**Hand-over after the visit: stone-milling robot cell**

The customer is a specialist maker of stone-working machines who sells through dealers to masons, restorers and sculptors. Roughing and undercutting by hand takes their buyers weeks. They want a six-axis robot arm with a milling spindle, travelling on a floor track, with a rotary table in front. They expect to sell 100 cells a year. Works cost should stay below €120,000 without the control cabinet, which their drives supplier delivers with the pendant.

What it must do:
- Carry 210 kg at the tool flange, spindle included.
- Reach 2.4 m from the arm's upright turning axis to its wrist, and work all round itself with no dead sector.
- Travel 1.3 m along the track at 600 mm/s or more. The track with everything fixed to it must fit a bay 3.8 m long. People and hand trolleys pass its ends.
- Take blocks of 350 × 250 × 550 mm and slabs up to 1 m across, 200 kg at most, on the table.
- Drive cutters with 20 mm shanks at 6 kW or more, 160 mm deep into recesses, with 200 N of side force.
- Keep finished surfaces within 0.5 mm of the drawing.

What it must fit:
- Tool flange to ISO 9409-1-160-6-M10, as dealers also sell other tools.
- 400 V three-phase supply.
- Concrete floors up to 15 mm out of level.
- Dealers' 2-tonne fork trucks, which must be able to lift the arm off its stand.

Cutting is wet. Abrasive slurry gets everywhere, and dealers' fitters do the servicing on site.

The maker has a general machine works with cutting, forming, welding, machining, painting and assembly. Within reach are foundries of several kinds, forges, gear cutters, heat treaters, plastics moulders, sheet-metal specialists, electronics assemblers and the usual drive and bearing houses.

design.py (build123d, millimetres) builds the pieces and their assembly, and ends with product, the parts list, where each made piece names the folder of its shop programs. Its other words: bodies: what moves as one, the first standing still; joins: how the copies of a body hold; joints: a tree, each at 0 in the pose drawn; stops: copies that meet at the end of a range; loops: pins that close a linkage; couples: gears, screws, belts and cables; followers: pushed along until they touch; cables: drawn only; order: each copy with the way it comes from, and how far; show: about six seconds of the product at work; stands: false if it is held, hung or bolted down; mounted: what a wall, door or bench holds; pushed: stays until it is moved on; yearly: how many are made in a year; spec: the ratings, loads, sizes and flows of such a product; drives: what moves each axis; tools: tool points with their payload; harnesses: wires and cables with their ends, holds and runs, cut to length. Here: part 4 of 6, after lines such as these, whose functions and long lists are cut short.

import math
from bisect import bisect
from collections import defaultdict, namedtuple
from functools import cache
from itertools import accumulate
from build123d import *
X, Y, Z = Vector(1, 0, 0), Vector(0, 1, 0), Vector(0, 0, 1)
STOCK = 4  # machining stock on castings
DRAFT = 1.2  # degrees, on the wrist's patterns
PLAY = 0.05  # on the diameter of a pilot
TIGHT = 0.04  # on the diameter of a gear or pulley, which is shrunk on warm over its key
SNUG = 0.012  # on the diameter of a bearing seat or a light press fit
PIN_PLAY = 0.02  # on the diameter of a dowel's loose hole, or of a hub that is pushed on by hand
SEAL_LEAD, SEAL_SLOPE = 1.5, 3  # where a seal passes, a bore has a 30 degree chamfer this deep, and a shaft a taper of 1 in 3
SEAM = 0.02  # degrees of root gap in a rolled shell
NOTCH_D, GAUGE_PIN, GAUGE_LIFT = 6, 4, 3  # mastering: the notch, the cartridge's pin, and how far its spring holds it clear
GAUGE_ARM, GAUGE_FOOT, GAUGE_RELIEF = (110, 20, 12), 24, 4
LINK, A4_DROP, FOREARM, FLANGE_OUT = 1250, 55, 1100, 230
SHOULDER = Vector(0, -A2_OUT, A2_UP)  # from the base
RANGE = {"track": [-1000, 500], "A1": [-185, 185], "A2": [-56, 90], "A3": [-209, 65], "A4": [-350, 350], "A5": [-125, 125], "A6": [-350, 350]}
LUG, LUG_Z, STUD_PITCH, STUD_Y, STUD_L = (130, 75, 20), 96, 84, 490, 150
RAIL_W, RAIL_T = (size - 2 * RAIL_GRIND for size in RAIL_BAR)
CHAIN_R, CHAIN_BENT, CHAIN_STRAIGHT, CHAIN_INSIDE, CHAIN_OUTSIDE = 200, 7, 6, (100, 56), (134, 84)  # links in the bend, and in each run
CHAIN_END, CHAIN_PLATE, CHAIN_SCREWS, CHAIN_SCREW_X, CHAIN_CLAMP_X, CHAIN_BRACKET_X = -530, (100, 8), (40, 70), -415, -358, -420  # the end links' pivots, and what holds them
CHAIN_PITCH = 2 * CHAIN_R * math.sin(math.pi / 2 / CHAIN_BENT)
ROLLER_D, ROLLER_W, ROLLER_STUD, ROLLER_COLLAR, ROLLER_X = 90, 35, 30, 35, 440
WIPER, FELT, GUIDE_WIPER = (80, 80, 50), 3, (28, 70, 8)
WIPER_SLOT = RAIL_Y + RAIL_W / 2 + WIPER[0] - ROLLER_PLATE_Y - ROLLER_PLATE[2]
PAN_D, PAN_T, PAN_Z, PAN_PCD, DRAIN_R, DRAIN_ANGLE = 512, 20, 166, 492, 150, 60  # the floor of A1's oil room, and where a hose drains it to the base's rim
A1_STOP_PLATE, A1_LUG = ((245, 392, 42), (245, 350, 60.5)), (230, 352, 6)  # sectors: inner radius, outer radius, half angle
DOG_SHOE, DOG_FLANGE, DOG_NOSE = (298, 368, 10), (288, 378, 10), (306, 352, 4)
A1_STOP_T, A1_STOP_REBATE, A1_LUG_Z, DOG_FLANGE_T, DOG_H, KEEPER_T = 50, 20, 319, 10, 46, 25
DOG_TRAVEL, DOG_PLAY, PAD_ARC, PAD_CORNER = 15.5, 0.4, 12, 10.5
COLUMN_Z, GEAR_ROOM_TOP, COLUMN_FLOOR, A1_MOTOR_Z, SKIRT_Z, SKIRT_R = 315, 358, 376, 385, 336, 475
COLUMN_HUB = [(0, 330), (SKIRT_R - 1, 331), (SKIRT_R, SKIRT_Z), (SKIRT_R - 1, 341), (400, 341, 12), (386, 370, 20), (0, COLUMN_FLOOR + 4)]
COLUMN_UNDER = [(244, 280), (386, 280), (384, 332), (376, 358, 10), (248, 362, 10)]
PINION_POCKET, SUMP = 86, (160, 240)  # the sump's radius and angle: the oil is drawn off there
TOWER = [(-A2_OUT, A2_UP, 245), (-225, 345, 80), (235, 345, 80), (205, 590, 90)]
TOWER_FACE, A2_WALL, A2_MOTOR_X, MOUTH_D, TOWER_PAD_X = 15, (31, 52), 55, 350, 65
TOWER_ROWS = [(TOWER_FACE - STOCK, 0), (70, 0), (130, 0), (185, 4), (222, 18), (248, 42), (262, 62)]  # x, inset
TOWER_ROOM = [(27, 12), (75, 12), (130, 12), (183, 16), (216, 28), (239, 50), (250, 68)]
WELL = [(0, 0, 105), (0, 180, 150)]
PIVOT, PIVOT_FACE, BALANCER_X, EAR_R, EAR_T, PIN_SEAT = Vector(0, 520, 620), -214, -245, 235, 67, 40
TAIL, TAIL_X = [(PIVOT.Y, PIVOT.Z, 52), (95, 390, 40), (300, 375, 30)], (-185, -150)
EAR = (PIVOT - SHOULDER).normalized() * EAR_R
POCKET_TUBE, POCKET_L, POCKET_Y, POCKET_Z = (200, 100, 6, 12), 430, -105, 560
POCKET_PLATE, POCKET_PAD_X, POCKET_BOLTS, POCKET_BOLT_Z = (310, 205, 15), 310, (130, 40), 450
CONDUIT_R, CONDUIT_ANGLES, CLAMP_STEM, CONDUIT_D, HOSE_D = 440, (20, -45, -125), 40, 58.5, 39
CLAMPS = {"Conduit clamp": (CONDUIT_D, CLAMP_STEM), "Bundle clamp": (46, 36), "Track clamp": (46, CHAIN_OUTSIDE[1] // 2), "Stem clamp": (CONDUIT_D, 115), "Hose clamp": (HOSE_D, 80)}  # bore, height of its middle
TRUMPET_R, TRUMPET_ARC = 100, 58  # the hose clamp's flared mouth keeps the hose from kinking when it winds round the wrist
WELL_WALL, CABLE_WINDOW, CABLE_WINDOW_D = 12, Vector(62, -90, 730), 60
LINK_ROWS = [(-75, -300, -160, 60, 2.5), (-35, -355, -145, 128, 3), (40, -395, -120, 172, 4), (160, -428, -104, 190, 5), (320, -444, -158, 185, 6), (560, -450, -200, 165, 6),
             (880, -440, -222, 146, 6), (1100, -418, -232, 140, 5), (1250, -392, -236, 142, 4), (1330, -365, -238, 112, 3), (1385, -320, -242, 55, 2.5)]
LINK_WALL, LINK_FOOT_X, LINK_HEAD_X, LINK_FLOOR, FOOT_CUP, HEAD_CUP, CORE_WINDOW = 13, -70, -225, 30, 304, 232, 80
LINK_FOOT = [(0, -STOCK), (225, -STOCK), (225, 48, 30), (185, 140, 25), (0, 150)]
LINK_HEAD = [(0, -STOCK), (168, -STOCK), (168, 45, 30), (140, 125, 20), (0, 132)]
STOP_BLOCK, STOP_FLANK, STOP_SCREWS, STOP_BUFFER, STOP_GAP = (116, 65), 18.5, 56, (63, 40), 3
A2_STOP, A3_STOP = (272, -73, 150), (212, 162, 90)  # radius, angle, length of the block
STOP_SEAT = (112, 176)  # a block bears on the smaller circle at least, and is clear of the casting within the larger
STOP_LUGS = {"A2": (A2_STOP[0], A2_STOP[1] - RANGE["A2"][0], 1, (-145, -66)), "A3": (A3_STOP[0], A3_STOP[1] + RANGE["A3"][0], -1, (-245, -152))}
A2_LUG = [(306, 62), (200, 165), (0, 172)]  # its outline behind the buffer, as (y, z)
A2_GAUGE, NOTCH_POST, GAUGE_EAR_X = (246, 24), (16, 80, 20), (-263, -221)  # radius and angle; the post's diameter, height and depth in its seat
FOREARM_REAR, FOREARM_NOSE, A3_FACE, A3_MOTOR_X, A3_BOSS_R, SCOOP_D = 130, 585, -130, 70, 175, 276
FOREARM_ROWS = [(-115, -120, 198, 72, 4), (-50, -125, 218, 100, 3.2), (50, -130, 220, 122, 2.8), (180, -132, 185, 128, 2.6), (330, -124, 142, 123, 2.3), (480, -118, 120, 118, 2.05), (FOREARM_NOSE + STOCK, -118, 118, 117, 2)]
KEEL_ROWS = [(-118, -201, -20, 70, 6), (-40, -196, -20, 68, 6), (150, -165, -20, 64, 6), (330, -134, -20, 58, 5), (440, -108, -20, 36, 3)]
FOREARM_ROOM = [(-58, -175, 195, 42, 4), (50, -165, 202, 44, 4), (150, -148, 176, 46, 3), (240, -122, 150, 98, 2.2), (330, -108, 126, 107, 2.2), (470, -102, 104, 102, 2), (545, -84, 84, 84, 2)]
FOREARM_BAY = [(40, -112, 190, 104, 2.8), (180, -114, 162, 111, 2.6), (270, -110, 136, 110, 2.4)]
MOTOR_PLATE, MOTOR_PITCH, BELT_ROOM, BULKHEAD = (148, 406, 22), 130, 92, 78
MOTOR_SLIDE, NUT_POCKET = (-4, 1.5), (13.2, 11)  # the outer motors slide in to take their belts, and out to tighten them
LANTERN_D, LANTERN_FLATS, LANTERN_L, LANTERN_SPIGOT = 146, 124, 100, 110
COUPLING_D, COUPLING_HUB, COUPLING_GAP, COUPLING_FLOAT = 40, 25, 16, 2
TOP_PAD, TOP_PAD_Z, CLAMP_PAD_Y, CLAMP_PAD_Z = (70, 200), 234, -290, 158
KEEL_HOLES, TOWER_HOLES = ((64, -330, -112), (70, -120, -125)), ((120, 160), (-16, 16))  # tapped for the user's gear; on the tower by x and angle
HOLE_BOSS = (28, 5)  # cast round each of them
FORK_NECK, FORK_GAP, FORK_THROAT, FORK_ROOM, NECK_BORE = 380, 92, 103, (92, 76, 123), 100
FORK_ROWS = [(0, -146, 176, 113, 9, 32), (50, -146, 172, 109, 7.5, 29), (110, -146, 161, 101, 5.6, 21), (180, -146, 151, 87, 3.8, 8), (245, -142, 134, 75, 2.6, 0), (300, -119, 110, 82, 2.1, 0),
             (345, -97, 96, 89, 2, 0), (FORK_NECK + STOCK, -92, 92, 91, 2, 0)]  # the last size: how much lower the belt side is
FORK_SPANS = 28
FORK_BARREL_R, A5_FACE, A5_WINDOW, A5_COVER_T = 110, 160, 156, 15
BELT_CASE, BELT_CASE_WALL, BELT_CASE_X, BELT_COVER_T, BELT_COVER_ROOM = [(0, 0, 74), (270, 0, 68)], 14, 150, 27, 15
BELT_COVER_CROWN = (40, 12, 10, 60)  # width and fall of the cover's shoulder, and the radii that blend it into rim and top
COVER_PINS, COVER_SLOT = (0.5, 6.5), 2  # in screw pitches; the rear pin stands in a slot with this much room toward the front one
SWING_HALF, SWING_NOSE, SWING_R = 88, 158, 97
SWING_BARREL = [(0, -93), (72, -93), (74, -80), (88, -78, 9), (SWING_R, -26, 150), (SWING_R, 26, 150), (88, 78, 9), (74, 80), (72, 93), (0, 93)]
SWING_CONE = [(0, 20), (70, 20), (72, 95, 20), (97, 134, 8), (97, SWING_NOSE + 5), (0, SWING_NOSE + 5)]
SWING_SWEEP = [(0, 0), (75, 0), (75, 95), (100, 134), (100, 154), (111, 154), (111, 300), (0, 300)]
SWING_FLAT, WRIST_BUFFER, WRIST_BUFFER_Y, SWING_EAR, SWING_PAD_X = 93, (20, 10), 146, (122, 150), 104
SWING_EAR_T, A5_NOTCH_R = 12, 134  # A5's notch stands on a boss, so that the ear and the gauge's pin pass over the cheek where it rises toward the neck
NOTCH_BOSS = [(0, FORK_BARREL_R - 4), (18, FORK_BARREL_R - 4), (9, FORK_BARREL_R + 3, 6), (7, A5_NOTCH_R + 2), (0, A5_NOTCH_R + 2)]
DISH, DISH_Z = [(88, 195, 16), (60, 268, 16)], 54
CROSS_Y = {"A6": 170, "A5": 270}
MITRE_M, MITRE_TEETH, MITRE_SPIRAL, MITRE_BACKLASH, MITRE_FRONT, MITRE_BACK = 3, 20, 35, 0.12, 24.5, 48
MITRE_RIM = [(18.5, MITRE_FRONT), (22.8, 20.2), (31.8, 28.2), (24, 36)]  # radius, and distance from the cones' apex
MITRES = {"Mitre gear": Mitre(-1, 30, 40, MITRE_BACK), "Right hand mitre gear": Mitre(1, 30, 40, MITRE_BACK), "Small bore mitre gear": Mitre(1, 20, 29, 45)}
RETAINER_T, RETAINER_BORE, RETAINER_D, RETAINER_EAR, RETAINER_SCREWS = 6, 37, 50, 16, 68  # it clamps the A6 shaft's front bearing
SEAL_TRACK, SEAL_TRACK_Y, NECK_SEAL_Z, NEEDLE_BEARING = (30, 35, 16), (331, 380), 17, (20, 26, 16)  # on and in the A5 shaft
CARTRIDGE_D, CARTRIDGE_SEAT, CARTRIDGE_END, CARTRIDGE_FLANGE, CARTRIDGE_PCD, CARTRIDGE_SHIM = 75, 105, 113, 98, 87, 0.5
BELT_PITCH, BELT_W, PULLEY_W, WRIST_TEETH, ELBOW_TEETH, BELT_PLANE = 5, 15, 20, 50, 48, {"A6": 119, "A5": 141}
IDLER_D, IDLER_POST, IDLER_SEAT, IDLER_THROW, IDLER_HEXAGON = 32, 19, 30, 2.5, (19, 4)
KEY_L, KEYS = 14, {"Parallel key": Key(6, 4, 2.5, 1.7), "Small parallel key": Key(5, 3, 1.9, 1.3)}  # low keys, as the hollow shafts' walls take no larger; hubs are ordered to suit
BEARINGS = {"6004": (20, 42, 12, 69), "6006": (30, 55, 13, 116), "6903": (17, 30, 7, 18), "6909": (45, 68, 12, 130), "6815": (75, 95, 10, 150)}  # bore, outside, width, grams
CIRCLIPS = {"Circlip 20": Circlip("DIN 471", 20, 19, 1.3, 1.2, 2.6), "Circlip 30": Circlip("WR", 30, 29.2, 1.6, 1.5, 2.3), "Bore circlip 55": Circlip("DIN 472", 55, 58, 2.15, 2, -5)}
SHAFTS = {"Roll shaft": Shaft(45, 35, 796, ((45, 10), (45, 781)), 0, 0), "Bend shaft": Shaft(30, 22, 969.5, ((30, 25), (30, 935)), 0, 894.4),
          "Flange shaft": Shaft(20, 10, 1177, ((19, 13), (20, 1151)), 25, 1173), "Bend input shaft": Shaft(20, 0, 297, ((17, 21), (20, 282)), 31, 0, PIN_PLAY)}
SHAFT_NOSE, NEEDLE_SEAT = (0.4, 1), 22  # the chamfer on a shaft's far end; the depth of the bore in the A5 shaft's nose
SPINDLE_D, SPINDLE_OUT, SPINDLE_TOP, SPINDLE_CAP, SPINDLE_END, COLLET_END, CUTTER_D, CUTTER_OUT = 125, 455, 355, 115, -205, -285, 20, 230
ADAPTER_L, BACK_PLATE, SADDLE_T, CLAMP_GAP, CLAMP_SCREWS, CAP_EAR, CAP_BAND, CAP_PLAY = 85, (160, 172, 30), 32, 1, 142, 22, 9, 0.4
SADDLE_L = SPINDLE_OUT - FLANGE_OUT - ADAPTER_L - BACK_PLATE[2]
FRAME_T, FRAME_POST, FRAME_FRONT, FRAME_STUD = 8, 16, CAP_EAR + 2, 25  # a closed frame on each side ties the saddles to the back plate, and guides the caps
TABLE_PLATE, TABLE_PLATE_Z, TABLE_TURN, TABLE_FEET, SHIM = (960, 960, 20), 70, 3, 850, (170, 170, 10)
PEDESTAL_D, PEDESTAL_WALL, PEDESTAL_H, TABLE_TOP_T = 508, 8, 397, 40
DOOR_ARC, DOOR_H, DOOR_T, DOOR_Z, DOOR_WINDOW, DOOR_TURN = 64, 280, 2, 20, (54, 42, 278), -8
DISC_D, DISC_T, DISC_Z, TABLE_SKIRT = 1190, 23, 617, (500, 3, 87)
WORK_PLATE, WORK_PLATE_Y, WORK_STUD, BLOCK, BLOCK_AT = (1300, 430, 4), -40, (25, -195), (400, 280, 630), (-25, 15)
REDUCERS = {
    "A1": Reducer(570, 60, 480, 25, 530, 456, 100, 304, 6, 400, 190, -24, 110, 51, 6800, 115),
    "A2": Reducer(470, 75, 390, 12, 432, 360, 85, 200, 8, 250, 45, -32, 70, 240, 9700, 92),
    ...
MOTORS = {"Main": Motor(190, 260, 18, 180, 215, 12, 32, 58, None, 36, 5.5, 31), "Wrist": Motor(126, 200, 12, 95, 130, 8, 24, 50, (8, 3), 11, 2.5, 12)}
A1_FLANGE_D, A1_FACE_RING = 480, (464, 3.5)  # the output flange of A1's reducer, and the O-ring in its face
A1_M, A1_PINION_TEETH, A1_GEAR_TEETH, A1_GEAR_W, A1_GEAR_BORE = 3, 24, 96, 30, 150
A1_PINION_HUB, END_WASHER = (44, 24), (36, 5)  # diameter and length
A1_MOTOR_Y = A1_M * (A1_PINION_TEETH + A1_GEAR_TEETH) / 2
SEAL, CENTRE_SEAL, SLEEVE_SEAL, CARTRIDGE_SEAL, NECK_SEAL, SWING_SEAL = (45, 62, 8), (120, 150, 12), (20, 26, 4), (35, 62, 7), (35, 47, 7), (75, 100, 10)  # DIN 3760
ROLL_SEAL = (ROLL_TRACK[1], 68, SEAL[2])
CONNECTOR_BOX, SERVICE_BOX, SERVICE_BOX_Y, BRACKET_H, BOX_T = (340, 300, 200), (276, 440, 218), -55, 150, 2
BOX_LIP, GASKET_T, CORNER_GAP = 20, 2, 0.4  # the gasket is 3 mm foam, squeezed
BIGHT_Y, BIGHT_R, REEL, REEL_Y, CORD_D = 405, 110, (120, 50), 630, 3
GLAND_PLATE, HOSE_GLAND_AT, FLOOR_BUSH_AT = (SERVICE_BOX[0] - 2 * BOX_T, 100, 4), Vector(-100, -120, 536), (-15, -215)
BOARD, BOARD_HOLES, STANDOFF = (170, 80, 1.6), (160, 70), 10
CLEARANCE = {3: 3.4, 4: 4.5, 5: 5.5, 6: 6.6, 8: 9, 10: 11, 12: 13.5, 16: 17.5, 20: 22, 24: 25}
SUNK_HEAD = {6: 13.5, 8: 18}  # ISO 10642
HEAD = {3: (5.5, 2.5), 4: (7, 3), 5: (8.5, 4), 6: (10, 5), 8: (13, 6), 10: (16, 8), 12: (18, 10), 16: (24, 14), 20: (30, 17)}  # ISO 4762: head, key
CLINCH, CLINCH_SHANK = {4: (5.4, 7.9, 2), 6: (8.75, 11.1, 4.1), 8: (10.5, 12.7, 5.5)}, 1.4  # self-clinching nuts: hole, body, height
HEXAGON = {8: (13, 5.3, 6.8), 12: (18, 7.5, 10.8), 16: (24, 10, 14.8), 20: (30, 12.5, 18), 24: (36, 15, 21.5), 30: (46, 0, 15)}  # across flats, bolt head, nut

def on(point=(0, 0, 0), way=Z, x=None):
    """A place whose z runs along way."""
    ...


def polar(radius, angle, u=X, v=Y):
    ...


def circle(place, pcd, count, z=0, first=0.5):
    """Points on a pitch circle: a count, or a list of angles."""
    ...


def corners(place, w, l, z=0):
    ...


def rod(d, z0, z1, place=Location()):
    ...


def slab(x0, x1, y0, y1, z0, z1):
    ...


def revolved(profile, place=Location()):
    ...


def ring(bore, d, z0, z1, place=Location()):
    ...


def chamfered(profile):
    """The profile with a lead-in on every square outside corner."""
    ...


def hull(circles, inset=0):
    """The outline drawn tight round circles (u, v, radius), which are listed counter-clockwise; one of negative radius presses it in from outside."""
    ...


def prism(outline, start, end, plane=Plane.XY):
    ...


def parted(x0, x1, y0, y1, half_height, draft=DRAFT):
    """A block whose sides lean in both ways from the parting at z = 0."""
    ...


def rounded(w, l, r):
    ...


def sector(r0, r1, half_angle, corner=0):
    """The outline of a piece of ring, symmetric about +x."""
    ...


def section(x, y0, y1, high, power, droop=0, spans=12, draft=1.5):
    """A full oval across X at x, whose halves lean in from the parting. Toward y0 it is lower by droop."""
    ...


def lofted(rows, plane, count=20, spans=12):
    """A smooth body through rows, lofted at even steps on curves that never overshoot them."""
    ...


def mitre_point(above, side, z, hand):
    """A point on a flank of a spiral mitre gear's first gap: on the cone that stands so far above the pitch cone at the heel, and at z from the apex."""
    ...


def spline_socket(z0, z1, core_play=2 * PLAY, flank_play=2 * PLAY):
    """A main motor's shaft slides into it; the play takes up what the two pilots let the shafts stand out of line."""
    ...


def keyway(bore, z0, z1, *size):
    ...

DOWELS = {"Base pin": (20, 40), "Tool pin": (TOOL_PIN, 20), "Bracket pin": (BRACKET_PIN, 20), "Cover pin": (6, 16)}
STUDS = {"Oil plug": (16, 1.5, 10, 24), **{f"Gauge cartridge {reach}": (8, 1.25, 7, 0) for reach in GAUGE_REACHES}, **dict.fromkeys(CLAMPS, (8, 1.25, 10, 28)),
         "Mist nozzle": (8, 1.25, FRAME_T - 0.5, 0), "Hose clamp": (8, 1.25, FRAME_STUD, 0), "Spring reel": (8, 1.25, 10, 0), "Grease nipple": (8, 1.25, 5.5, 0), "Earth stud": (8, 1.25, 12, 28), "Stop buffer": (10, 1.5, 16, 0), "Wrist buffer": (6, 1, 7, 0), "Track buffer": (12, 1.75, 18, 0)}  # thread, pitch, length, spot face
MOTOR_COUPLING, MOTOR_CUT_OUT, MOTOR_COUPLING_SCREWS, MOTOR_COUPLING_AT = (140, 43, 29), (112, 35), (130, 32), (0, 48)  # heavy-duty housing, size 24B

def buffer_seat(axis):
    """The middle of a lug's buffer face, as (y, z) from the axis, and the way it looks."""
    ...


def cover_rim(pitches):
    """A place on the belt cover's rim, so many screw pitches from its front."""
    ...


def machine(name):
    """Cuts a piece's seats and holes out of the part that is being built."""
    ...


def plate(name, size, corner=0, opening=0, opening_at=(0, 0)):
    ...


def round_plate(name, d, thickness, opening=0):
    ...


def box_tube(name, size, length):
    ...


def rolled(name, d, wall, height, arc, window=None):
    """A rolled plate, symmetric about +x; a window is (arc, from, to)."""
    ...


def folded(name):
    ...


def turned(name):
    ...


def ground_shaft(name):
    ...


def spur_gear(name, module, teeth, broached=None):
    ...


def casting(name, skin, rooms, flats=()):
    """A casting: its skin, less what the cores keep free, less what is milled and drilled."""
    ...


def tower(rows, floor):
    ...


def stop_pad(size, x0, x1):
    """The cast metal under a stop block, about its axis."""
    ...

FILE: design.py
def a1_lug():
    return prism(sector(*A1_LUG), A1_LUG_Z, COLUMN_FLOOR - 10)


@cache
def column_skin():
    with BuildPart() as part:
        add(tower(TOWER_ROWS, SKIRT_Z + 4))
        add(prism(hull(WELL), SKIRT_Z, 1100), mode=Mode.SUBTRACT)
        add(ring(*STOP_SEAT, 0, TOWER_FACE + 2, on(SHOULDER + polar(*A2_STOP[:2], Y, Z), X)) - rod(REDUCERS["A2"].case_d + 10, 0, 30, on(SHOULDER, X)), mode=Mode.SUBTRACT)
        add(revolved(COLUMN_HUB))
        add(rod(496, COLUMN_Z - STOCK, SKIRT_Z))
        add(a1_lug())
        add(rod(260, SKIRT_Z, A1_MOTOR_Z + STOCK, Pos(0, A1_MOTOR_Y, 0)))
        add(rod(80, SKIRT_Z, A1_MOTOR_Z + STOCK, Pos(-CLAMP_STEM - 100, 0, 0)))
        add(prism(hull(TAIL), *TAIL_X, Plane.YZ))
        add(rod(76, PIVOT_FACE - 3, TAIL_X[0], on(PIVOT, X)))
        add(rod(94, TOWER[0][2] - 8, TOWER[0][2] + 2, Pos(SHOULDER + X * TOWER_PAD_X)))  # a foot on the mill
        add([rod(HOLE_BOSS[0], TOWER[0][2] - 8, TOWER[0][2] + HOLE_BOSS[1], on(SHOULDER + X * x, polar(1, angle, Z, Y))) for x in TOWER_HOLES[0] for angle in TOWER_HOLES[1]])
        for side in (-1, 1):  # pads for the fork pockets
            for pad in corners(Pos(0, POCKET_Y, POCKET_BOLT_Z - 35), 0, POCKET_BOLTS[0]):
                add(on(pad, X * side) * prism(rounded(46, 150, 12), POCKET_PAD_X - 70, POCKET_PAD_X))
    return part.part


@cache
def column_rooms():
    """The tower's hollow, its cable window, the recess for A2's pilot, and the rooms under the hub."""
    axis = on(SHOULDER, X)
    with BuildPart() as hollow:
        add(tower(TOWER_ROOM, COLUMN_FLOOR + 6))
        add(rod(MOUTH_D, 100, 330, axis))
        add(revolved([(0, 0), (250, 0), (250, 60), (192, 60), (184, A2_WALL[1]), (142, A2_WALL[1]), (136, A2_MOTOR_X + STOCK), (0, A2_MOTOR_X + STOCK)], axis), mode=Mode.SUBTRACT)
        add(Pos(SHOULDER) * stop_pad(A2_STOP, 0, 70), mode=Mode.SUBTRACT)
        add(rod(44, 0, 50, on(SHOULDER + polar(*A2_GAUGE, Y, Z), X)), mode=Mode.SUBTRACT)
        add(prism(hull(WELL, -WELL_WALL), SKIRT_Z, 1100), mode=Mode.SUBTRACT)
        add(rod(52, 0, 110, axis))
    with BuildPart() as under:
        add(revolved(COLUMN_UNDER))
        add(a1_lug(), mode=Mode.SUBTRACT)
        add(rod(520, 280, COLUMN_Z - STOCK))
        add(rod(300, 290, GEAR_ROOM_TOP))
        add(rod(112, 290, 420))
        add(rod(PINION_POCKET - 2 * STOCK, 290, 420, Pos(0, A1_MOTOR_Y, 0)))
        add(rod(32, 290, GEAR_ROOM_TOP, Pos(polar(*SUMP))))
    return [hollow.part, rod(CABLE_WINDOW_D, -40, 50, on(CABLE_WINDOW, Y)), rod(REDUCERS["A2"].pilot_d - 2 * STOCK, -30, A2_WALL[0], axis), under.part]


def make_rotating_column():
    return casting("Rotating column", column_skin(), column_rooms())


def make_a1_centre_gear():
    return spur_gear("A1 centre gear", A1_M, A1_GEAR_TEETH)


def make_a1_pinion():
    """It is centred on the core of the motor's spline, and an end screw draws its hub against the shoulder."""
    return spur_gear("A1 pinion", A1_M, A1_PINION_TEETH, spline_socket(-A1_PINION_HUB[1], A1_GEAR_W, PIN_PLAY, PLAY))


def make_cable_guard_tube():
    return turned("Cable guard tube")


def make_clamp_stand():
    return folded("Clamp stand")


def coupling_cut_out():
    return Pos(MOTOR_COUPLING_AT[0], CONNECTOR_BOX[1] / 2, MOTOR_COUPLING_AT[1]) * (Plane.XZ * rounded(*MOTOR_CUT_OUT, 3))


def make_connector_box():
    with BuildPart() as part:
        add(folded("Connector box"))
        extrude(Face(coupling_cut_out()), amount=BOX_T, dir=-Y, mode=Mode.SUBTRACT)
    return part.part


def make_connector_box_side():
    return folded("Connector box side")


def make_connector_lid():
    return plate("Connector lid", (*CONNECTOR_BOX[:2], BOX_T), corner=4)


def make_resolver_board():
    with BuildPart() as part:
        with BuildSketch():
            Rectangle(*BOARD[:2])
            with GridLocations(BOARD_HOLES[0] / 2, BOARD_HOLES[1], 3, 2):
                Circle(1.6, mode=Mode.SUBTRACT)
        extrude(amount=BOARD[2])
    return part.part


def make_fork_pocket():
    return box_tube("Fork pocket", POCKET_TUBE, POCKET_L)


def make_pocket_plate():
    return plate("Pocket plate", POCKET_PLATE, corner=15)


def a1_stop_slot():
    return sector(*DOG_SHOE[:2], DOG_SHOE[2] + DOG_TRAVEL + PAD_ARC, PAD_CORNER)


def make_a1_stop_plate():
    with BuildPart() as part:
        with BuildSketch() as sketch:
            for size in A1_STOP_PLATE:
                add(Face(sector(*size)))
            fillet(sketch.vertices(), 6)
            add(Face(a1_stop_slot()), mode=Mode.SUBTRACT)
        extrude(amount=A1_STOP_T)
        add(rod(REDUCERS["A1"].case_d + 2, 0, A1_STOP_REBATE), mode=Mode.SUBTRACT)
        machine("A1 stop plate")
    return part.part


def dog_shoe():
    inner, outer, half_angle = DOG_SHOE
    return sector(inner + DOG_PLAY / 2, outer - DOG_PLAY / 2, half_angle)


def make_a1_stop_dog():
    with BuildPart() as part:
        add(prism(dog_shoe(), -A1_STOP_T - DOG_PLAY, 0))
        add(prism(sector(*DOG_FLANGE), 0, DOG_FLANGE_T))
        add(prism(sector(*DOG_NOSE), DOG_FLANGE_T, DOG_H))
        machine("A1 stop dog")
    return part.part


def make_a1_stop_keeper():
    with BuildPart() as part:
        extrude(Face(sector(*DOG_FLANGE)), amount=KEEPER_T, dir=Z)
        machine("A1 stop keeper")
    return part.part


def face_ring_groove(face):
    d, cord = A1_FACE_RING
    return ring(d - 1.35 * cord, d + 1.35 * cord, face - 0.8 * cord, face)


def make_a1_oil_pan():
    with BuildPart() as part:
        add(round_plate("A1 oil pan", PAN_D, PAN_T, CENTRE_SEAL[1] - 20))
        add(face_ring_groove(PAN_T), mode=Mode.SUBTRACT)
    return part.part


def flanked_block(name, length):
    """x runs outward from the axis."""
    (width, depth), lean = STOP_BLOCK, math.tan(math.radians(STOP_FLANK))
    with BuildPart() as part:
        with BuildSketch():
            Trapezoid(width + depth * lean, depth, 90 - STOP_FLANK, rotation=90)
        extrude(amount=length)
        machine(name)
    return part.part


def make_a2_stop_block():
    return flanked_block("A2 stop block", A2_STOP[2])


def make_a3_stop_block():
    return flanked_block("A3 stop block", A3_STOP[2])


def make_notch_post():
    d, height, seated = NOTCH_POST
    with BuildPart() as part:
        add(rod(d, -seated, height))
        machine("Notch post")
    return part.part


def make_gauge_arm():
    length, width, _ = GAUGE_ARM
    with BuildPart() as part:
        with Locations((-GAUGE_FOOT / 2, 0, 0)):
            Box(*GAUGE_ARM, align=(Align.MIN, Align.CENTER, Align.MIN))
        add(slab(GAUGE_FOOT / 2, length, -width, width, 0, GAUGE_RELIEF), mode=Mode.SUBTRACT)
        machine("Gauge arm")
    return part.part


def make_balancer_pin():
    return turned("Balancer pin")


# ---- Link arm and forearm

LINK_PLANE, FOREARM_PLANE, FORK_PLANE = (Plane(origin=(0, 0, 0), x_dir=along, z_dir=pull) for along, pull in ((Z, Y), (-Y, -X), (Y, -Z)))
LINK_HUBS = [on((LINK_FOOT_X, 0, 0), -X, Z), on((LINK_HEAD_X, 0, LINK), -X, -Z)]


def drafted(outline, x0, x1):
    """A lug of the link, whose sides lean in from the parting."""
    with BuildPart() as part:
        add(prism(outline, x0, x1, Plane.YZ))
        with BuildSketch(Plane.XZ):
            with Locations(((x0 + x1) / 2, 0)):
                Rectangle(x1 - x0, 600)
        extrude(amount=330, both=True, taper=1.5, mode=Mode.INTERSECT)
    return part.part


def stop_lug(axis, below, above):
    """A cast lug with a buffer seat on each side; below and above are the other corners of its rear half."""
    at, way = buffer_seat(axis)
    half = [Vector(below), *(at + Z.cross(way) * side * (STOP_BUFFER[0] / 2 + 2) for side in (-1, 1)), *map(Vector, above)]
    return drafted(Wire.make_polygon([*half, *[(-p.X, p.Y) for p in half[-2:0:-1]]]), *STOP_LUGS[axis][3])


@cache
def link_skin():
    with BuildPart() as part:
        add(lofted(LINK_ROWS, LINK_PLANE, 30))
        add(revolved(LINK_FOOT, LINK_HUBS[0] * Rot(0, 0, 180)))
        add(revolved(LINK_HEAD, LINK_HUBS[1] * Rot(0, 0, 170)))
        with BuildSketch(Plane.YZ.offset(PIVOT_FACE - 3)):  # ear for the counterbalance
            add(Face(hull([(EAR.Y, EAR.Z, 44), (EAR.Y / 2, EAR.Z / 2, 85)])))
        extrude(amount=EAR_T)
        add(stop_lug("A2", (0, 5), A2_LUG))
        add(Pos(0, 0, LINK) * stop_lug("A3", (0, -248), [(0, -180)]))
        tip = polar(*A3_STOP[:2])  # ear for A3's gauge cartridge
        add(Pos(0, 0, LINK) * drafted(hull([(tip.X, tip.Y, 18), (-130, tip.Y - 10, 36)]), *GAUGE_EAR_X))
    return part.part


@cache
def link_rooms():
    inside = [(z, x0 + LINK_WALL, x1 - LINK_WALL, half - LINK_WALL, n) for z, x0, x1, half, n in LINK_ROWS[2:9]]
    with BuildPart() as room:
        add(lofted(inside, LINK_PLANE, 22) & slab(-500, 0, -200, 200, 85, LINK - 70))
        add(slab(-260, -200, -150, 150, LINK - 250, LINK), mode=Mode.SUBTRACT)  # metal under the stop lug
        add(rod(CORE_WINDOW, 100, LINK - 80, Pos(-325, 0, 0)))
        for hub, cup, unit, top in zip(LINK_HUBS, (FOOT_CUP, HEAD_CUP), (REDUCERS["A2"], REDUCERS["A3"]), (420, 250)):
            bore = unit.spigot_d / 2 - STOCK
            add(revolved([(0, -50), (bore, -50), (bore, LINK_FLOOR + 3), (0.62 * cup, LINK_FLOOR + 3, 12), (cup / 2, 115), (cup / 2, top), (0, top)], hub * Rot(0, 0, 90)))
    return [room.part]


def make_link_arm():
    return casting("Link arm", link_skin(), link_rooms())


@cache
def forearm_skin():
    with BuildPart() as part:
        add(lofted(FOREARM_ROWS, FOREARM_PLANE, 16))
        add(lofted(KEEL_ROWS, FOREARM_PLANE, 12))
        add(rod(2 * A3_BOSS_R, A3_FACE - STOCK, -30, on(Z * A4_DROP, X, -Z)))
        add(Pos(0, 0, A4_DROP) * stop_pad(A3_STOP, A3_FACE - STOCK, A3_FACE + 52))
        add(slab(-MOTOR_PLATE[0] / 2 - 12, 0, FOREARM_REAR - 6, 200, -250, 250), mode=Mode.SUBTRACT)
        add(prism(rounded(MOTOR_PLATE[1], MOTOR_PLATE[0], 20), FOREARM_REAR - 32, FOREARM_REAR + STOCK, Plane.ZX))
        add(prism(rounded(*TOP_PAD, 12), 150, TOP_PAD_Z + STOCK))
        add(rod(44, 120, CLAMP_PAD_Z, Pos(0, CLAMP_PAD_Y, 0)))
        add(rod(26, -A3_BOSS_R - 2, A3_BOSS_R + 2, Pos(-100, 0, A4_DROP)))  # bosses for the filler and the drain
        add([rod(HOLE_BOSS[0], -40, 0, on(at, X)) for at in KEEL_HOLES])
    return part.part


@cache
def forearm_rooms():
    axis, along = on(Z * A4_DROP, X), on(way=-Y)
    with BuildPart() as room:
        add(lofted(FOREARM_ROOM, FOREARM_PLANE, 18))
        add(lofted(FOREARM_BAY, FOREARM_PLANE, 6) - rod(SCOOP_D + 36, -150, 150, axis) - slab(-150, -90, -300, 0, -200, 250))
        add(rod(180 - 2 * STOCK, 500, FOREARM_NOSE + 70, along))
        add(rod(60, -100, 0, along))
        add(prism(hull([(z, 0, BELT_ROOM / 2) for z in (-MOTOR_PITCH, MOTOR_PITCH)]), BULKHEAD, FOREARM_REAR + 70, Plane.ZX))
        add(rod(52, -100, 100, axis))
        recess = REDUCERS["A3"].pilot_d / 2 - STOCK
        add(revolved([(0, -180), (recess, -180), (recess, -64, 12), (0, -64)], axis) - slab(-96, 0, 96, 200, -200, 300))
        add(revolved([(0, A3_MOTOR_X + STOCK), (SCOOP_D / 2, A3_MOTOR_X + STOCK, 8), (SCOOP_D / 2 + 8, 180), (0, 180)], axis))
    return [room.part]


def make_forearm():
    rear_face = slab(-MOTOR_PLATE[0] / 2 - 2, MOTOR_PLATE[0] / 2 + 2, FOREARM_REAR, FOREARM_REAR + 10, -220, 220)
    top_face = slab(-40, 40, -110, 110, TOP_PAD_Z, TOP_PAD_Z + 10)
    return casting("Forearm", forearm_skin(), forearm_rooms(), [rear_face, top_face])


def motor_slots(d, pcd=0):
    """Slots in which the outer motors slide: for their spigots, or on their screws' circle."""
    middles = [(at, side) for side in (-1, 1) for at in circle(Pos(0, side * MOTOR_PITCH), pcd, 4 if pcd else 1)]
    return [hull([(at.X, at.Y + side * end, d / 2) for end in MOTOR_SLIDE]) for at, side in middles]


def make_motor_plate():
    size = MOTORS["Wrist"]
    with BuildPart() as part:
        add(plate("Motor plate", MOTOR_PLATE, corner=20))
        for slots, depth in ((motor_slots(size.spigot + 2 * PLAY) + motor_slots(CLEARANCE[size.screw], size.pcd), MOTOR_PLATE[2]), (nut_pockets(), NUT_POCKET[1])):
            add([prism(slot, 0, depth) for slot in slots], mode=Mode.SUBTRACT)
    return part.part


def nut_pockets():
    return [Pos(slot.bounding_box().center()) * rounded(NUT_POCKET[0], 22, 3.5) for slot in motor_slots(NUT_POCKET[0], MOTORS["Wrist"].pcd)]


def make_motor_lantern():
    with BuildPart() as part:
        add(turned("Motor lantern"))
        Box(2 * LANTERN_D, LANTERN_FLATS, 3 * LANTERN_L, mode=Mode.INTERSECT)
    return part.part


def make_box_bracket():
    return folded("Box bracket")


def make_coupling_bracket():
    return folded("Coupling bracket")


def make_hose_tray():
    """It carries the box's floor on, under the hose's bight and the reel."""
    width, length, _ = SERVICE_BOX
    with BuildPart() as part:
        with BuildSketch():
            Rectangle(width, BIGHT_Y - SERVICE_BOX_Y - length / 2 - CORNER_GAP, align=(Align.CENTER, Align.MAX))
            add(Face(hull([(0, 0, width / 2), (0, REEL_Y - BIGHT_Y, REEL[0] / 2 + 5)])))
        extrude(amount=BOX_T)
        machine("Hose tray")
    return part.part


def make_gland_plate():
    return plate("Gland plate", GLAND_PLATE)


def make_service_box():
    return folded("Service box")


def make_service_box_side():
    return folded("Service box side")


def make_service_lid():
    return plate("Service lid", (*SERVICE_BOX[:2], BOX_T), corner=4)


def make_hose_stand():
    return folded("Hose stand")


# ---- Wrist

@cache
def fork_skin():
    with BuildPart() as part:
        add(lofted(FORK_ROWS, FORK_PLANE, 26, FORK_SPANS))
        arch = (FORK_PLANE * section(*FORK_ROWS[0], spans=FORK_SPANS)).edges().sort_by(Axis.Z)[-1]
        revolve(Face(Wire([arch, Edge.make_line(arch @ 1, arch @ 0)])), Axis.X, 180)  # both cheeks run on round A5
        add(prism(hull(BELT_CASE), -BELT_CASE_X - 10, -70, Plane.YZ) & parted(-200, -74, -100, 400, 100))
        add(revolved(NOTCH_BOSS, on(X * SWING_EAR[0], -Y, X)))
        add(parted(-BELT_CASE_X - STOCK, A5_FACE + STOCK, -A5_NOTCH_R, FORK_NECK + STOCK - 0.1, 150), mode=Mode.INTERSECT)
        for side in (-1, 1):
            add(Solid.make_loft([Pos(0, 0, side * (DISH_Z + rise)) * hull(DISH, -1.2 * rise) for rise in (0, 44)]), mode=Mode.SUBTRACT)
    return part.part


@cache
def fork_rooms():
    w, h, start = FORK_ROOM
    with BuildPart() as throat:  # where the swing body turns
        add(parted(-FORK_GAP, FORK_GAP, -140, FORK_THROAT, 140, -DRAFT))
        for end in RANGE["A5"]:
            swung = Rot(end, 0, 0) * on(way=-Y, x=Z * -end)
            add(revolved(SWING_SWEEP, swung))
            land = SWING_FLAT + WRIST_BUFFER[1] + 1  # which the buffers meet
            add(swung * slab(-land, land, -25, 25, WRIST_BUFFER_Y - 13, WRIST_BUFFER_Y + 13))
    with BuildPart() as room:
        add(Solid.make_loft([Plane.ZX.offset(y) * rounded(high, w, 12) for y, high in ((start, h - 22), (start + 18, h), (314, h))], ruled=True))
        add(prism(hull([(30, start + 22, 20), (110, start + 22, 20), (104, 190, 20), (45, 270, 20)]), -25, 25))
        add(rod(NECK_BORE - 2 * STOCK - 2, 300, FORK_NECK + 60, on(way=Y)))
        add(prism(hull(BELT_CASE, BELT_CASE_WALL), -BELT_CASE_X - 50, -CARTRIDGE_SEAT - STOCK, Plane.YZ))
        for y in (0, *CROSS_Y.values()):
            add(rod(CARTRIDGE_D - 2 * STOCK, 20, 120, on(Y * y, -X)))
    shoulder, bore = A5_FACE - REDUCERS["A5"].case_l + STOCK, REDUCERS["A5"].case_d / 2 - STOCK
    return [throat.part, room.part, revolved([(0, 60), (A5_WINDOW / 2, 60), (A5_WINDOW / 2, shoulder), (bore, shoulder), (bore, 220), (0, 220)], on(way=X))]


def make_wrist_fork():
    return casting("Wrist fork", fork_skin(), fork_rooms(), [slab(-BELT_CASE_X - 10, -BELT_CASE_X, -100, 360, -100, 100)])


@cache
def swing_skin():
    with BuildPart() as part:
        add(revolved(SWING_BARREL, on(way=X)) & parted(-SWING_HALF - STOCK, SWING_HALF + STOCK, -120, 120, 120))
        add(revolved(SWING_CONE, on(way=-Y, x=X)) & parted(-120, 120, -SWING_NOSE - STOCK, 0, 120))
        add([slab(-50, 50, -200, -120, z, z + 20) for z in (SWING_FLAT, -SWING_FLAT - 20)], mode=Mode.SUBTRACT)  # flats for the buffers
        add(prism(hull([(80, 0, 13), (SWING_EAR[0], 0, 12)]), 0, SWING_NOSE, Plane.XZ) & parted(0, 150, -SWING_EAR[1] - 2, SWING_EAR_T - SWING_EAR[1], 30))  # ear and pad for the gauge cartridges of A5 and A6
        add(parted(-SWING_PAD_X - 2, -80, -153, -125, 12))
    return part.part


@cache
def swing_rooms():
    bore, floor = CARTRIDGE_D / 2 - STOCK, CARTRIDGE_SEAT + STOCK
    with BuildPart() as room:
        add(revolved([(0, -130), (43, -130), (43, -59), (74, -59, 12), (74, 54, 12), (26, 54), (26, 130), (0, 130)], on(way=X)))
        add(revolved([(0, 0), (bore, 0), (bore, floor), (55, floor), (57, 200), (0, 200)], on(way=-Y, x=Z)))
    return [room.part]


def make_swing_body():
    return casting("Swing body", swing_skin(), swing_rooms())


def cover_slot():
    """Outline and depth of the slot for the rear pin."""
    (d, length), (front, rear) = DOWELS["Cover pin"], (cover_rim(k).position for k in COVER_PINS)
    return on(rear, Z, rear - front) * SlotCenterToCenter(COVER_SLOT, d + PIN_PLAY).wire(), length / 2 + 1


def make_belt_cover():
    (width, fall, *blends), (slot, depth) = BELT_COVER_CROWN, cover_slot()
    with BuildPart() as part:
        extrude(Face(hull(BELT_CASE)), amount=BELT_COVER_T - fall, dir=Z)
        extrude(part.faces().sort_by(Axis.Z)[-1], amount=fall, taper=math.degrees(math.atan2(width, fall)))
        for z, radius in zip((BELT_COVER_T - fall, BELT_COVER_T), blends):
            fillet(part.edges().filter_by_position(Axis.Z, z - 0.01, z + 0.01), radius)
        extrude(Face(hull(BELT_CASE, BELT_CASE_WALL)), amount=BELT_COVER_ROOM, dir=Z, mode=Mode.SUBTRACT)
        extrude(Face(slot), amount=depth, dir=Z, mode=Mode.SUBTRACT)
        machine("Belt cover")
    return part.part


def make_bearing_retainer():
    ear = RETAINER_SCREWS / 2, 0, RETAINER_EAR / 2
    with BuildPart() as part:
        with BuildSketch():
            with PolarLocations(0, 2):
                add(Face(hull([(0, 0, RETAINER_D / 2), ear])))
            Circle(RETAINER_BORE / 2, mode=Mode.SUBTRACT)
        extrude(amount=RETAINER_T)
        machine("Bearing retainer")
    return part.part


def make_wrist_housing():
    return turned("Wrist housing")


def make_a4_seal_carrier():
    return turned("A4 seal carrier")


def make_neck_sleeve():
    clip = CIRCLIPS["Bore circlip 55"]
    with BuildPart() as part:
        add(turned("Neck sleeve"))
        add(rod(clip.groove, -clip.groove_w, 0), mode=Mode.SUBTRACT)
    return part.part


def make_bearing_cartridge():
    return turned("Bearing cartridge")


def make_hollow_cross_shaft():
    return turned("Hollow cross shaft")


def make_long_cross_shaft():
    return turned("Long cross shaft")


def make_flange_input_shaft():
    return turned("Flange input shaft")


def make_a5_cover():
    return turned("A5 cover")


def make_tool_flange():
    return turned("Tool flange")


def make_roll_shaft():
    return ground_shaft("Roll shaft")


def make_bend_shaft():
    size, drill, r = SHAFTS["Bend shaft"], (NEEDLE_BEARING[1] - 1) / 2, NEEDLE_BEARING[1] / 2 - SNUG
    floor = size.length - NEEDLE_SEAT
    with BuildPart() as part:
        add(ground_shaft("Bend shaft"))
        add(revolved([(0, floor - 0.6 * drill), (drill, floor), (r, floor), (r, size.length), (0, size.length)]), mode=Mode.SUBTRACT)  # drilled, then ground to N6 for the HK2016
    return part.part


def make_flange_shaft():
    return ground_shaft("Flange shaft")


def make_bend_input_shaft():
    return ground_shaft("Bend input shaft")


# ---- Spindle bracket

def make_spindle_adapter():
    return turned("Spindle adapter")


def make_spindle_back_plate():
    return plate("Spindle back plate", BACK_PLATE)


def make_spindle_saddle():
    with BuildPart() as part:
        with BuildSketch():
            with Locations((0, CLAMP_GAP)):
                Rectangle(BACK_PLATE[0], SADDLE_L - CLAMP_GAP, align=(Align.CENTER, Align.MIN))
            Circle(SPINDLE_D / 2, mode=Mode.SUBTRACT)
        extrude(amount=SADDLE_T)
        machine("Spindle saddle")
    return part.part


def make_spindle_frame():
    """x runs from the spindle's axis toward the wrist."""
    with BuildPart() as part:
        with BuildSketch():
            with Locations((-FRAME_FRONT, 0)):
                RectangleRounded(FRAME_FRONT + SADDLE_L + BACK_PLATE[2], BACK_PLATE[1], 2, align=(Align.MIN, Align.CENTER))
            with Locations((SADDLE_L, 0)):
                RectangleRounded(FRAME_FRONT + SADDLE_L - FRAME_POST, BACK_PLATE[1] - 2 * SADDLE_T, 4, align=(Align.MAX, Align.CENTER), mode=Mode.SUBTRACT)
        extrude(amount=FRAME_T)
        machine("Spindle frame")
    return part.part


def make_spindle_clamp():
    with BuildPart() as part:
        with BuildSketch() as sketch:
            Circle(SPINDLE_D / 2 + CAP_BAND)
            Rectangle(BACK_PLATE[0] - CAP_PLAY, 2 * FRAME_FRONT)
            fillet([v for v in sketch.vertices() if v.Y < -1 and abs(v.X) < BACK_PLATE[0] / 2 - 1], 10)
            Circle(SPINDLE_D / 2, mode=Mode.SUBTRACT)
            split(bisect_by=Plane.XZ.offset(CLAMP_GAP))
        extrude(amount=SADDLE_T)
        machine("Spindle clamp")
    return part.part


# ---- Rotary table

def make_table_foot_plate():
    return plate("Table foot plate", TABLE_PLATE, corner=6, opening=340)  # the motor goes in through the opening


def make_table_pedestal():
    return rolled("Table pedestal", PEDESTAL_D, PEDESTAL_WALL, PEDESTAL_H, 360 - SEAM, DOOR_WINDOW)


def make_table_door():
    return rolled("Table door", PEDESTAL_D + 2 * DOOR_T, DOOR_T, DOOR_H, DOOR_ARC)


def make_table_top_plate():
    return round_plate("Table top plate", PEDESTAL_D - PEDESTAL_WALL, TABLE_TOP_T)


def make_table_seal_carrier():
    return turned("Table seal carrier")


def make_table_disc():
    return round_plate("Table disc", DISC_D, DISC_T)


def make_table_skirt():
    return rolled("Table skirt", *TABLE_SKIRT, 360 - SEAM)


def make_work_plate():
    return plate("Work plate", WORK_PLATE, corner=3)


def make_foot_shim():
    return plate("Foot shim", SHIM, corner=5)


# ======== Bought pieces

def hexagon(flats, z0, z1):
    return prism(Wire.make_polygon([polar(flats / math.sqrt(3), 60 * k) for k in range(6)]), z0, z1)


def stacked(solids, less=(), name=None):
    """A bought part's outside, from plain solids."""
    with BuildPart() as part:
        for solid in solids:
            add(solid)
        for solid in less:
            add(solid, mode=Mode.SUBTRACT)
        if name:
            machine(name)
    return part.part


def stud(name):
    return rod(STUDS[name][0], -STUDS[name][2], 0)


def make_screw(size, length):
    head, key = HEAD[size]
    return stacked([rod(size, -length, 0), rod(head, 0, size)], [hexagon(key, 0.45 * size, size)])


def make_sunk_screw(size, length):
    head = 1.12 * size
    return stacked([revolved([(0, -length), (size / 2, -length), (size / 2, size / 2 - head), (head, 0), (0, 0)])], [hexagon(HEAD[size][1] - 1, -2.5, 0)])


def make_bolt(size, length):
    return stacked([rod(size, -length, 0), hexagon(HEXAGON[size][0], 0, HEXAGON[size][1])])


def make_nut(size):
    return stacked([hexagon(HEXAGON[size][0], 0, HEXAGON[size][2])], [rod(size, 0, size)])


def make_levelling_stud():
    return stacked([rod(20, -STUD_L, 0)])


def make_dowel(d, length):
    return stacked([revolved(chamfered([(0, 0), (d / 2, 0), (d / 2, length), (0, length)]))])


def make_parallel_key(name):
    with BuildPart() as part:
        with BuildSketch():
            SlotOverall(KEY_L, KEYS[name].w)
        extrude(amount=KEYS[name].h)
    return part.part


def make_bearing_ring(code, side, floating=False):
    bore, outside, width, _ = BEARINGS[code]
    race, ball = bore + 0.32 * (outside - bore), 0.1 * (outside - bore)
    with BuildPart() as part:
        add(ring(bore - SNUG, race, 0, width) if side == "inner" else ring(race + 0.1, outside + SNUG, 0, width))
        if floating:  # its ball set, drawn with the inner ring, is all that locates that ring
            with Locations((0, 0, width / 2)):
                Torus(race / 2, ball + (0 if side == "inner" else 0.1), mode=Mode.ADD if side == "inner" else Mode.SUBTRACT)
    return part.part


def lip_seal(size):
    """Drawn free: the lip is 0.8 smaller than its shaft, and the rubber case 0.2 larger than its bore. Its open side looks along z."""
    bore, outside, width = size[0] / 2 - 0.4, size[1] / 2 + 0.1, size[2]
    t = min(2, (outside - bore) / 4)
    return stacked([revolved([(bore + t, 0), (outside, 0), (outside, width), (outside - t, width), (outside - t, t), (bore + 1.5 * t, t), (bore + t, width - t / 2), (bore, width - t)])])

def make_sleeve_seal():
    return lip_seal(SLEEVE_SEAL)


def make_cartridge_seal():
    return lip_seal(CARTRIDGE_SEAL)


def make_neck_seal():
    return lip_seal(NECK_SEAL)


def make_swing_seal():
    return lip_seal(SWING_SEAL)


def make_roll_seal():
    return lip_seal(ROLL_SEAL)


def make_seal_track(size):
    """Its seal is larger than the shaft, and passes the shaft's end and key seat untouched."""
    bore, r, width = (size[0] - TIGHT) / 2, size[1] / 2, size[2]
    return stacked([revolved([(bore, 0), (r - 1, 0), (r, SEAL_SLOPE), (r, width - SEAL_SLOPE), (r - 1, width), (bore, width)])])


def make_circlip(name):
    """An open ring, drawn as it sits in its groove; the DIN rings have eyes for the pliers."""
    clip = CIRCLIPS[name]
    r = clip.groove / 2
    with BuildPart() as part:
        with BuildSketch():
            add(Face(sector(*sorted((r, r + clip.band)), 160)))
            if clip.standard != "WR":
                with Locations(*(polar(r + 0.8 * clip.band, side * 160) for side in (-1, 1))):
                    Circle(0.7 * abs(clip.band))
                    Circle(1, mode=Mode.SUBTRACT)
        extrude(amount=clip.t)
    return part.part


def make_mitre_gear(name):
    """Spiral bevel teeth: each gap winds in toward the apex."""
    gear, sections = MITRES[name], []
    heights = [MITRE_M * share for share in (-1.04, -0.7, -0.35, 0, 0.35, 0.7, 1)]
    for z in range(19, 35, 3):
        left, right = ([mitre_point(above, side, z, gear.hand) for above in heights] for side in (-1, 1))
        sections.append(Wire([Edge.make_line(left[0], right[0]), Edge.make_spline(right), Edge.make_line(right[-1], left[-1]), Edge.make_spline(left[::-1])]))
    gap, bore = Solid.make_loft(sections), (gear.bore - TIGHT) / 2
    with BuildPart() as part:
        add(revolved([(bore, MITRE_FRONT), *MITRE_RIM, (gear.hub / 2, MITRE_RIM[-1][1]), (gear.hub / 2, gear.back - 1), (gear.hub / 2 - 1, gear.back), (bore, gear.back)]))
        with PolarLocations(0, MITRE_TEETH):
            add(gap, mode=Mode.SUBTRACT)
        add(keyway(gear.bore, 0, gear.back), mode=Mode.SUBTRACT)
    return part.part


def make_a1_face_ring():
    """Drawn free: it is squeezed by a fifth."""
    d, cord = A1_FACE_RING
    with BuildPart() as part:
        with Locations((0, 0, -0.3 * cord)):
            Torus(d / 2, cord / 2)
    return part.part


def make_a1_stop_pad():
    return stacked([prism(sector(*DOG_SHOE[:2], PAD_ARC / 2, PAD_CORNER), 0, A1_STOP_T - 2)])


def make_cartridge_shim():
    return stacked([ring(CARTRIDGE_D + 1, CARTRIDGE_FLANGE, 0, CARTRIDGE_SHIM)], name="Cartridge shim")


def make_gasket(name, size):
    frame = [prism(rounded(size[0] - inset, size[1] - inset, 3), 0, GASKET_T) for inset in (2 * BOX_T, 4 * BOX_T + 2 * BOX_LIP)]
    return stacked(frame[:1], frame[1:], name)


def make_guide_felt():
    w, l, t = GUIDE_WIPER
    return stacked([slab(w / 2, w / 2 + FELT, -l / 2, 0, 0, t)])


def hub_keyway(bore, z0, z1):
    """For a wrist motor's own key, or for the low key of the wrist's shafts."""
    size = MOTORS["Wrist"]
    return keyway(bore, z0, z1, size.key[0], size.key[1] + 0.3) if bore == size.shaft else keyway(bore, z0, z1)


def coupling_jaws(z0, z1):
    jaw = prism(Wire.make_polygon([polar(r, a) for r, a in ((10, -15), (30, -15), (30, 15), (10, 15))]), z0, z1) & rod(COUPLING_D, z0, z1)
    return [Rot(0, 0, 30 + 120 * k) * jaw for k in range(3)]


def make_coupling_hub(bore):
    face = COUPLING_GAP / 2
    return stacked([rod(COUPLING_D, face, face + COUPLING_HUB), *coupling_jaws(COUPLING_FLOAT - face, face)], [rod(bore - SNUG, -face, 50), hub_keyway(bore, -face, 50)])


def make_coupling_spider():
    """Its legs are a tenth of a millimetre thicker than the gaps between the jaws."""
    half = COUPLING_GAP / 2 - COUPLING_FLOAT
    leg = prism(Wire.make_polygon([polar(r, a) for r, a in ((8, -15.2), (20, -15.2), (20, 15.2), (8, 15.2))]), -half, half)
    return stacked([rod(23, -half, half), *(Rot(0, 0, 60 * k) * leg for k in range(6))])


def make_motor_coupling():
    w, l, h = MOTOR_COUPLING
    return stacked([prism(rounded(w, l, 4), 0, 4), prism(rounded(w - 20, l, 6), 4, h), prism(rounded(MOTOR_CUT_OUT[0] - 1, MOTOR_CUT_OUT[1] - 1, 3), -16, 0)], name="Motor coupling")


def make_shaft_seal():
    return lip_seal(SEAL)


def make_centre_seal():
    return lip_seal(CENTRE_SEAL)


def make_end_washer():
    (d, thickness), bore, head = END_WASHER, CLEARANCE[8] / 2, SUNK_HEAD[8] / 2
    return stacked([revolved([(bore, 0), (d / 2, 0), (d / 2, thickness), (head, thickness), (bore, thickness - head + bore)])])


def make_plug(d):
    return stacked([rod(d, 0, 10)])


def make_cap(d, height):
    return stacked([rod(d + 0.2, 0, height)], [rod(d - 4, 0, height - 2)])


def make_needle_bearing():
    # Cup and needles as one ring; they run on the hardened shaft itself
    bore, outside, width = NEEDLE_BEARING
    return stacked([ring(bore + 3 * SNUG, outside + SNUG, 0, width)])


def make_clinch_nut(size):
    shank, body, height = CLINCH[size]
    return stacked([rod(shank + PLAY, -CLINCH_SHANK, 0), rod(body, 0, height)], [rod(size, -CLINCH_SHANK, height)])


def make_earth_stud():
    return stacked([stud("Earth stud"), hexagon(13, 0, 4), rod(8, 4, 15), hexagon(13, 6, 12.5)])


def make_wiper_felt():
    """A 4 mm strip, drawn as it is squeezed between wiper and rail."""
    with BuildPart() as part:
        with BuildSketch():
            with Locations((-WIPER[0] / 2, 0)):
                RectangleRounded(2 * (WIPER_SLOT + FELT), RAIL_T + 2 * FELT, 9)
                Rectangle(2 * WIPER_SLOT, RAIL_T, mode=Mode.SUBTRACT)
            Rectangle(*WIPER[:2], mode=Mode.INTERSECT)
        extrude(amount=WIPER[2])
    return part.part


def make_tension_roller(axis):
    # Roller and eccentric post as one piece
    foot = BELT_PLANE[axis] + 1.5 - CARTRIDGE_SEAT
    top = foot + PULLEY_W - 3
    return stacked([rod(IDLER_POST, 0, foot), rod(IDLER_D, foot, top, Pos(IDLER_THROW, 0, 0)), hexagon(IDLER_HEXAGON[0], top, top + IDLER_HEXAGON[1])], name=f"{axis} tension roller")


def chain_run(name, pivots, first):
    """Links from pivot to pivot, with inner and outer side plates by turns; the last is an end link, with a plate for its screws."""
    (w, h), (outer_w, outer_h), plate_t = CHAIN_INSIDE, CHAIN_OUTSIDE, (CHAIN_OUTSIDE[0] - CHAIN_INSIDE[0]) / 4
    solids, dimples = [], []
    for k, (a, b) in enumerate(zip(pivots, pivots[1:]), first):
        inside, r = w / 2 + k % 2 * plate_t, outer_h / 2 - 1 + k % 2
        solids += [prism(hull([(a.X, a.Z, r), (b.X, b.Z, r)]), side * inside, side * (inside + plate_t), Plane.XZ) for side in (-1, 1)]
        if b == pivots[-1]:
            solids.append(Pos(b + X * 10 - Z * outer_h / 2) * slab(-CHAIN_PLATE[0] / 2, CHAIN_PLATE[0] / 2, -inside - 4, inside + 4, 0, CHAIN_PLATE[1]))
        else:
            solids += [on((a + b) / 2, (b - a).cross(Y) * side, b - a) * slab(-11, 11, -inside - 4, inside + 4, h / 2, outer_h / 2 - 3) for side in (-1, 1)]
            dimples += [ring(24, 40, outer_w / 2 - 2, outer_w, on(b, Y * side)) for side in (-1, 1)]
    return stacked([solids], [dimples], name)


# The chain rolls link by link; it is drawn as the part that lies in the tray and the part that goes with the carriage
def make_energy_chain_lower_run():
    return chain_run("Energy chain lower run", [Vector(k * CHAIN_PITCH, 0, -CHAIN_R) for k in range(CHAIN_STRAIGHT + 2)], 0)


def make_energy_chain_upper_run():
    bend = [polar(CHAIN_R, 180 * k / CHAIN_BENT, -Z, -X) for k in range(CHAIN_BENT)]
    return chain_run("Energy chain upper run", bend + [Vector(k * CHAIN_PITCH, 0, CHAIN_R) for k in range(CHAIN_STRAIGHT + 2)], 1)


def make_stud_roller():
    # Roller, stud and collar as one piece; the collar, whose 1.5 of throw sets the roller against its rail, is drawn on centre
    roller = [(0, -ROLLER_W - 2), (ROLLER_D / 2, -ROLLER_W - 2), (ROLLER_D / 2, -2), (24, -2), (24, 0)]
    return stacked([revolved(chamfered([*roller, (ROLLER_COLLAR / 2, 0), (ROLLER_COLLAR / 2, 29), (ROLLER_STUD / 2, 29), (ROLLER_STUD / 2, 63), (0, 63)]))], [hexagon(14, 55, 63)])


def make_buffer(name, size):
    return stacked([revolved([(0, 0), (size[0] / 2, 0), (size[0] / 2, size[1], 4), (0, size[1])]), stud(name)])


def make_oil_plug():
    """It has no head and needs no seat: its taper thread seals, and it ends flush."""
    return stacked([stud("Oil plug")], [hexagon(8, -5, 0)])


def make_grease_nipple():
    return stacked([stud("Grease nipple"), hexagon(9, 0, 3), revolved([(0, 3), (3.25, 3), (2.4, 5.5), (3.25, 7), (2.2, 9.5), (0, 9.5)])])


def make_gauge_cartridge(reach):
    # Body and sprung pin as one piece, the pin at rest
    return stacked([stud(f"Gauge cartridge {reach}"), hexagon(17, 0, 6), rod(14, 6, 12), revolved([(0, GAUGE_LIFT - reach), (GAUGE_PIN / 2, GAUGE_LIFT + 2 - reach), (GAUGE_PIN / 2, 0), (0, 0)])], [rod(5, 6, 12)])


def make_hanger(name):
    """A hinged conduit clamp on a stem; the conduit runs along y."""
    bore, stem = CLAMPS[name]
    eye = on((0, 0, stem), Y)
    return stacked([stud(name), rod(22, 0, stem), rod(bore + 12, -14, 14, eye)], [rod(bore, -15, 15, eye)])


def make_hose_clamp():
    bore, stem = CLAMPS["Hose clamp"]
    with BuildPart() as trumpet:
        with BuildSketch(Plane.XZ):
            with Locations(Pos(bore / 2 + TRUMPET_R, 14) * Rot(0, 0, 180 - TRUMPET_ARC / 2)):
                add(Face(sector(TRUMPET_R - 4, TRUMPET_R, TRUMPET_ARC / 2)))
        revolve(axis=Axis.Z)
    return stacked([make_hanger("Hose clamp"), on((0, 0, stem), -Y) * trumpet.part])
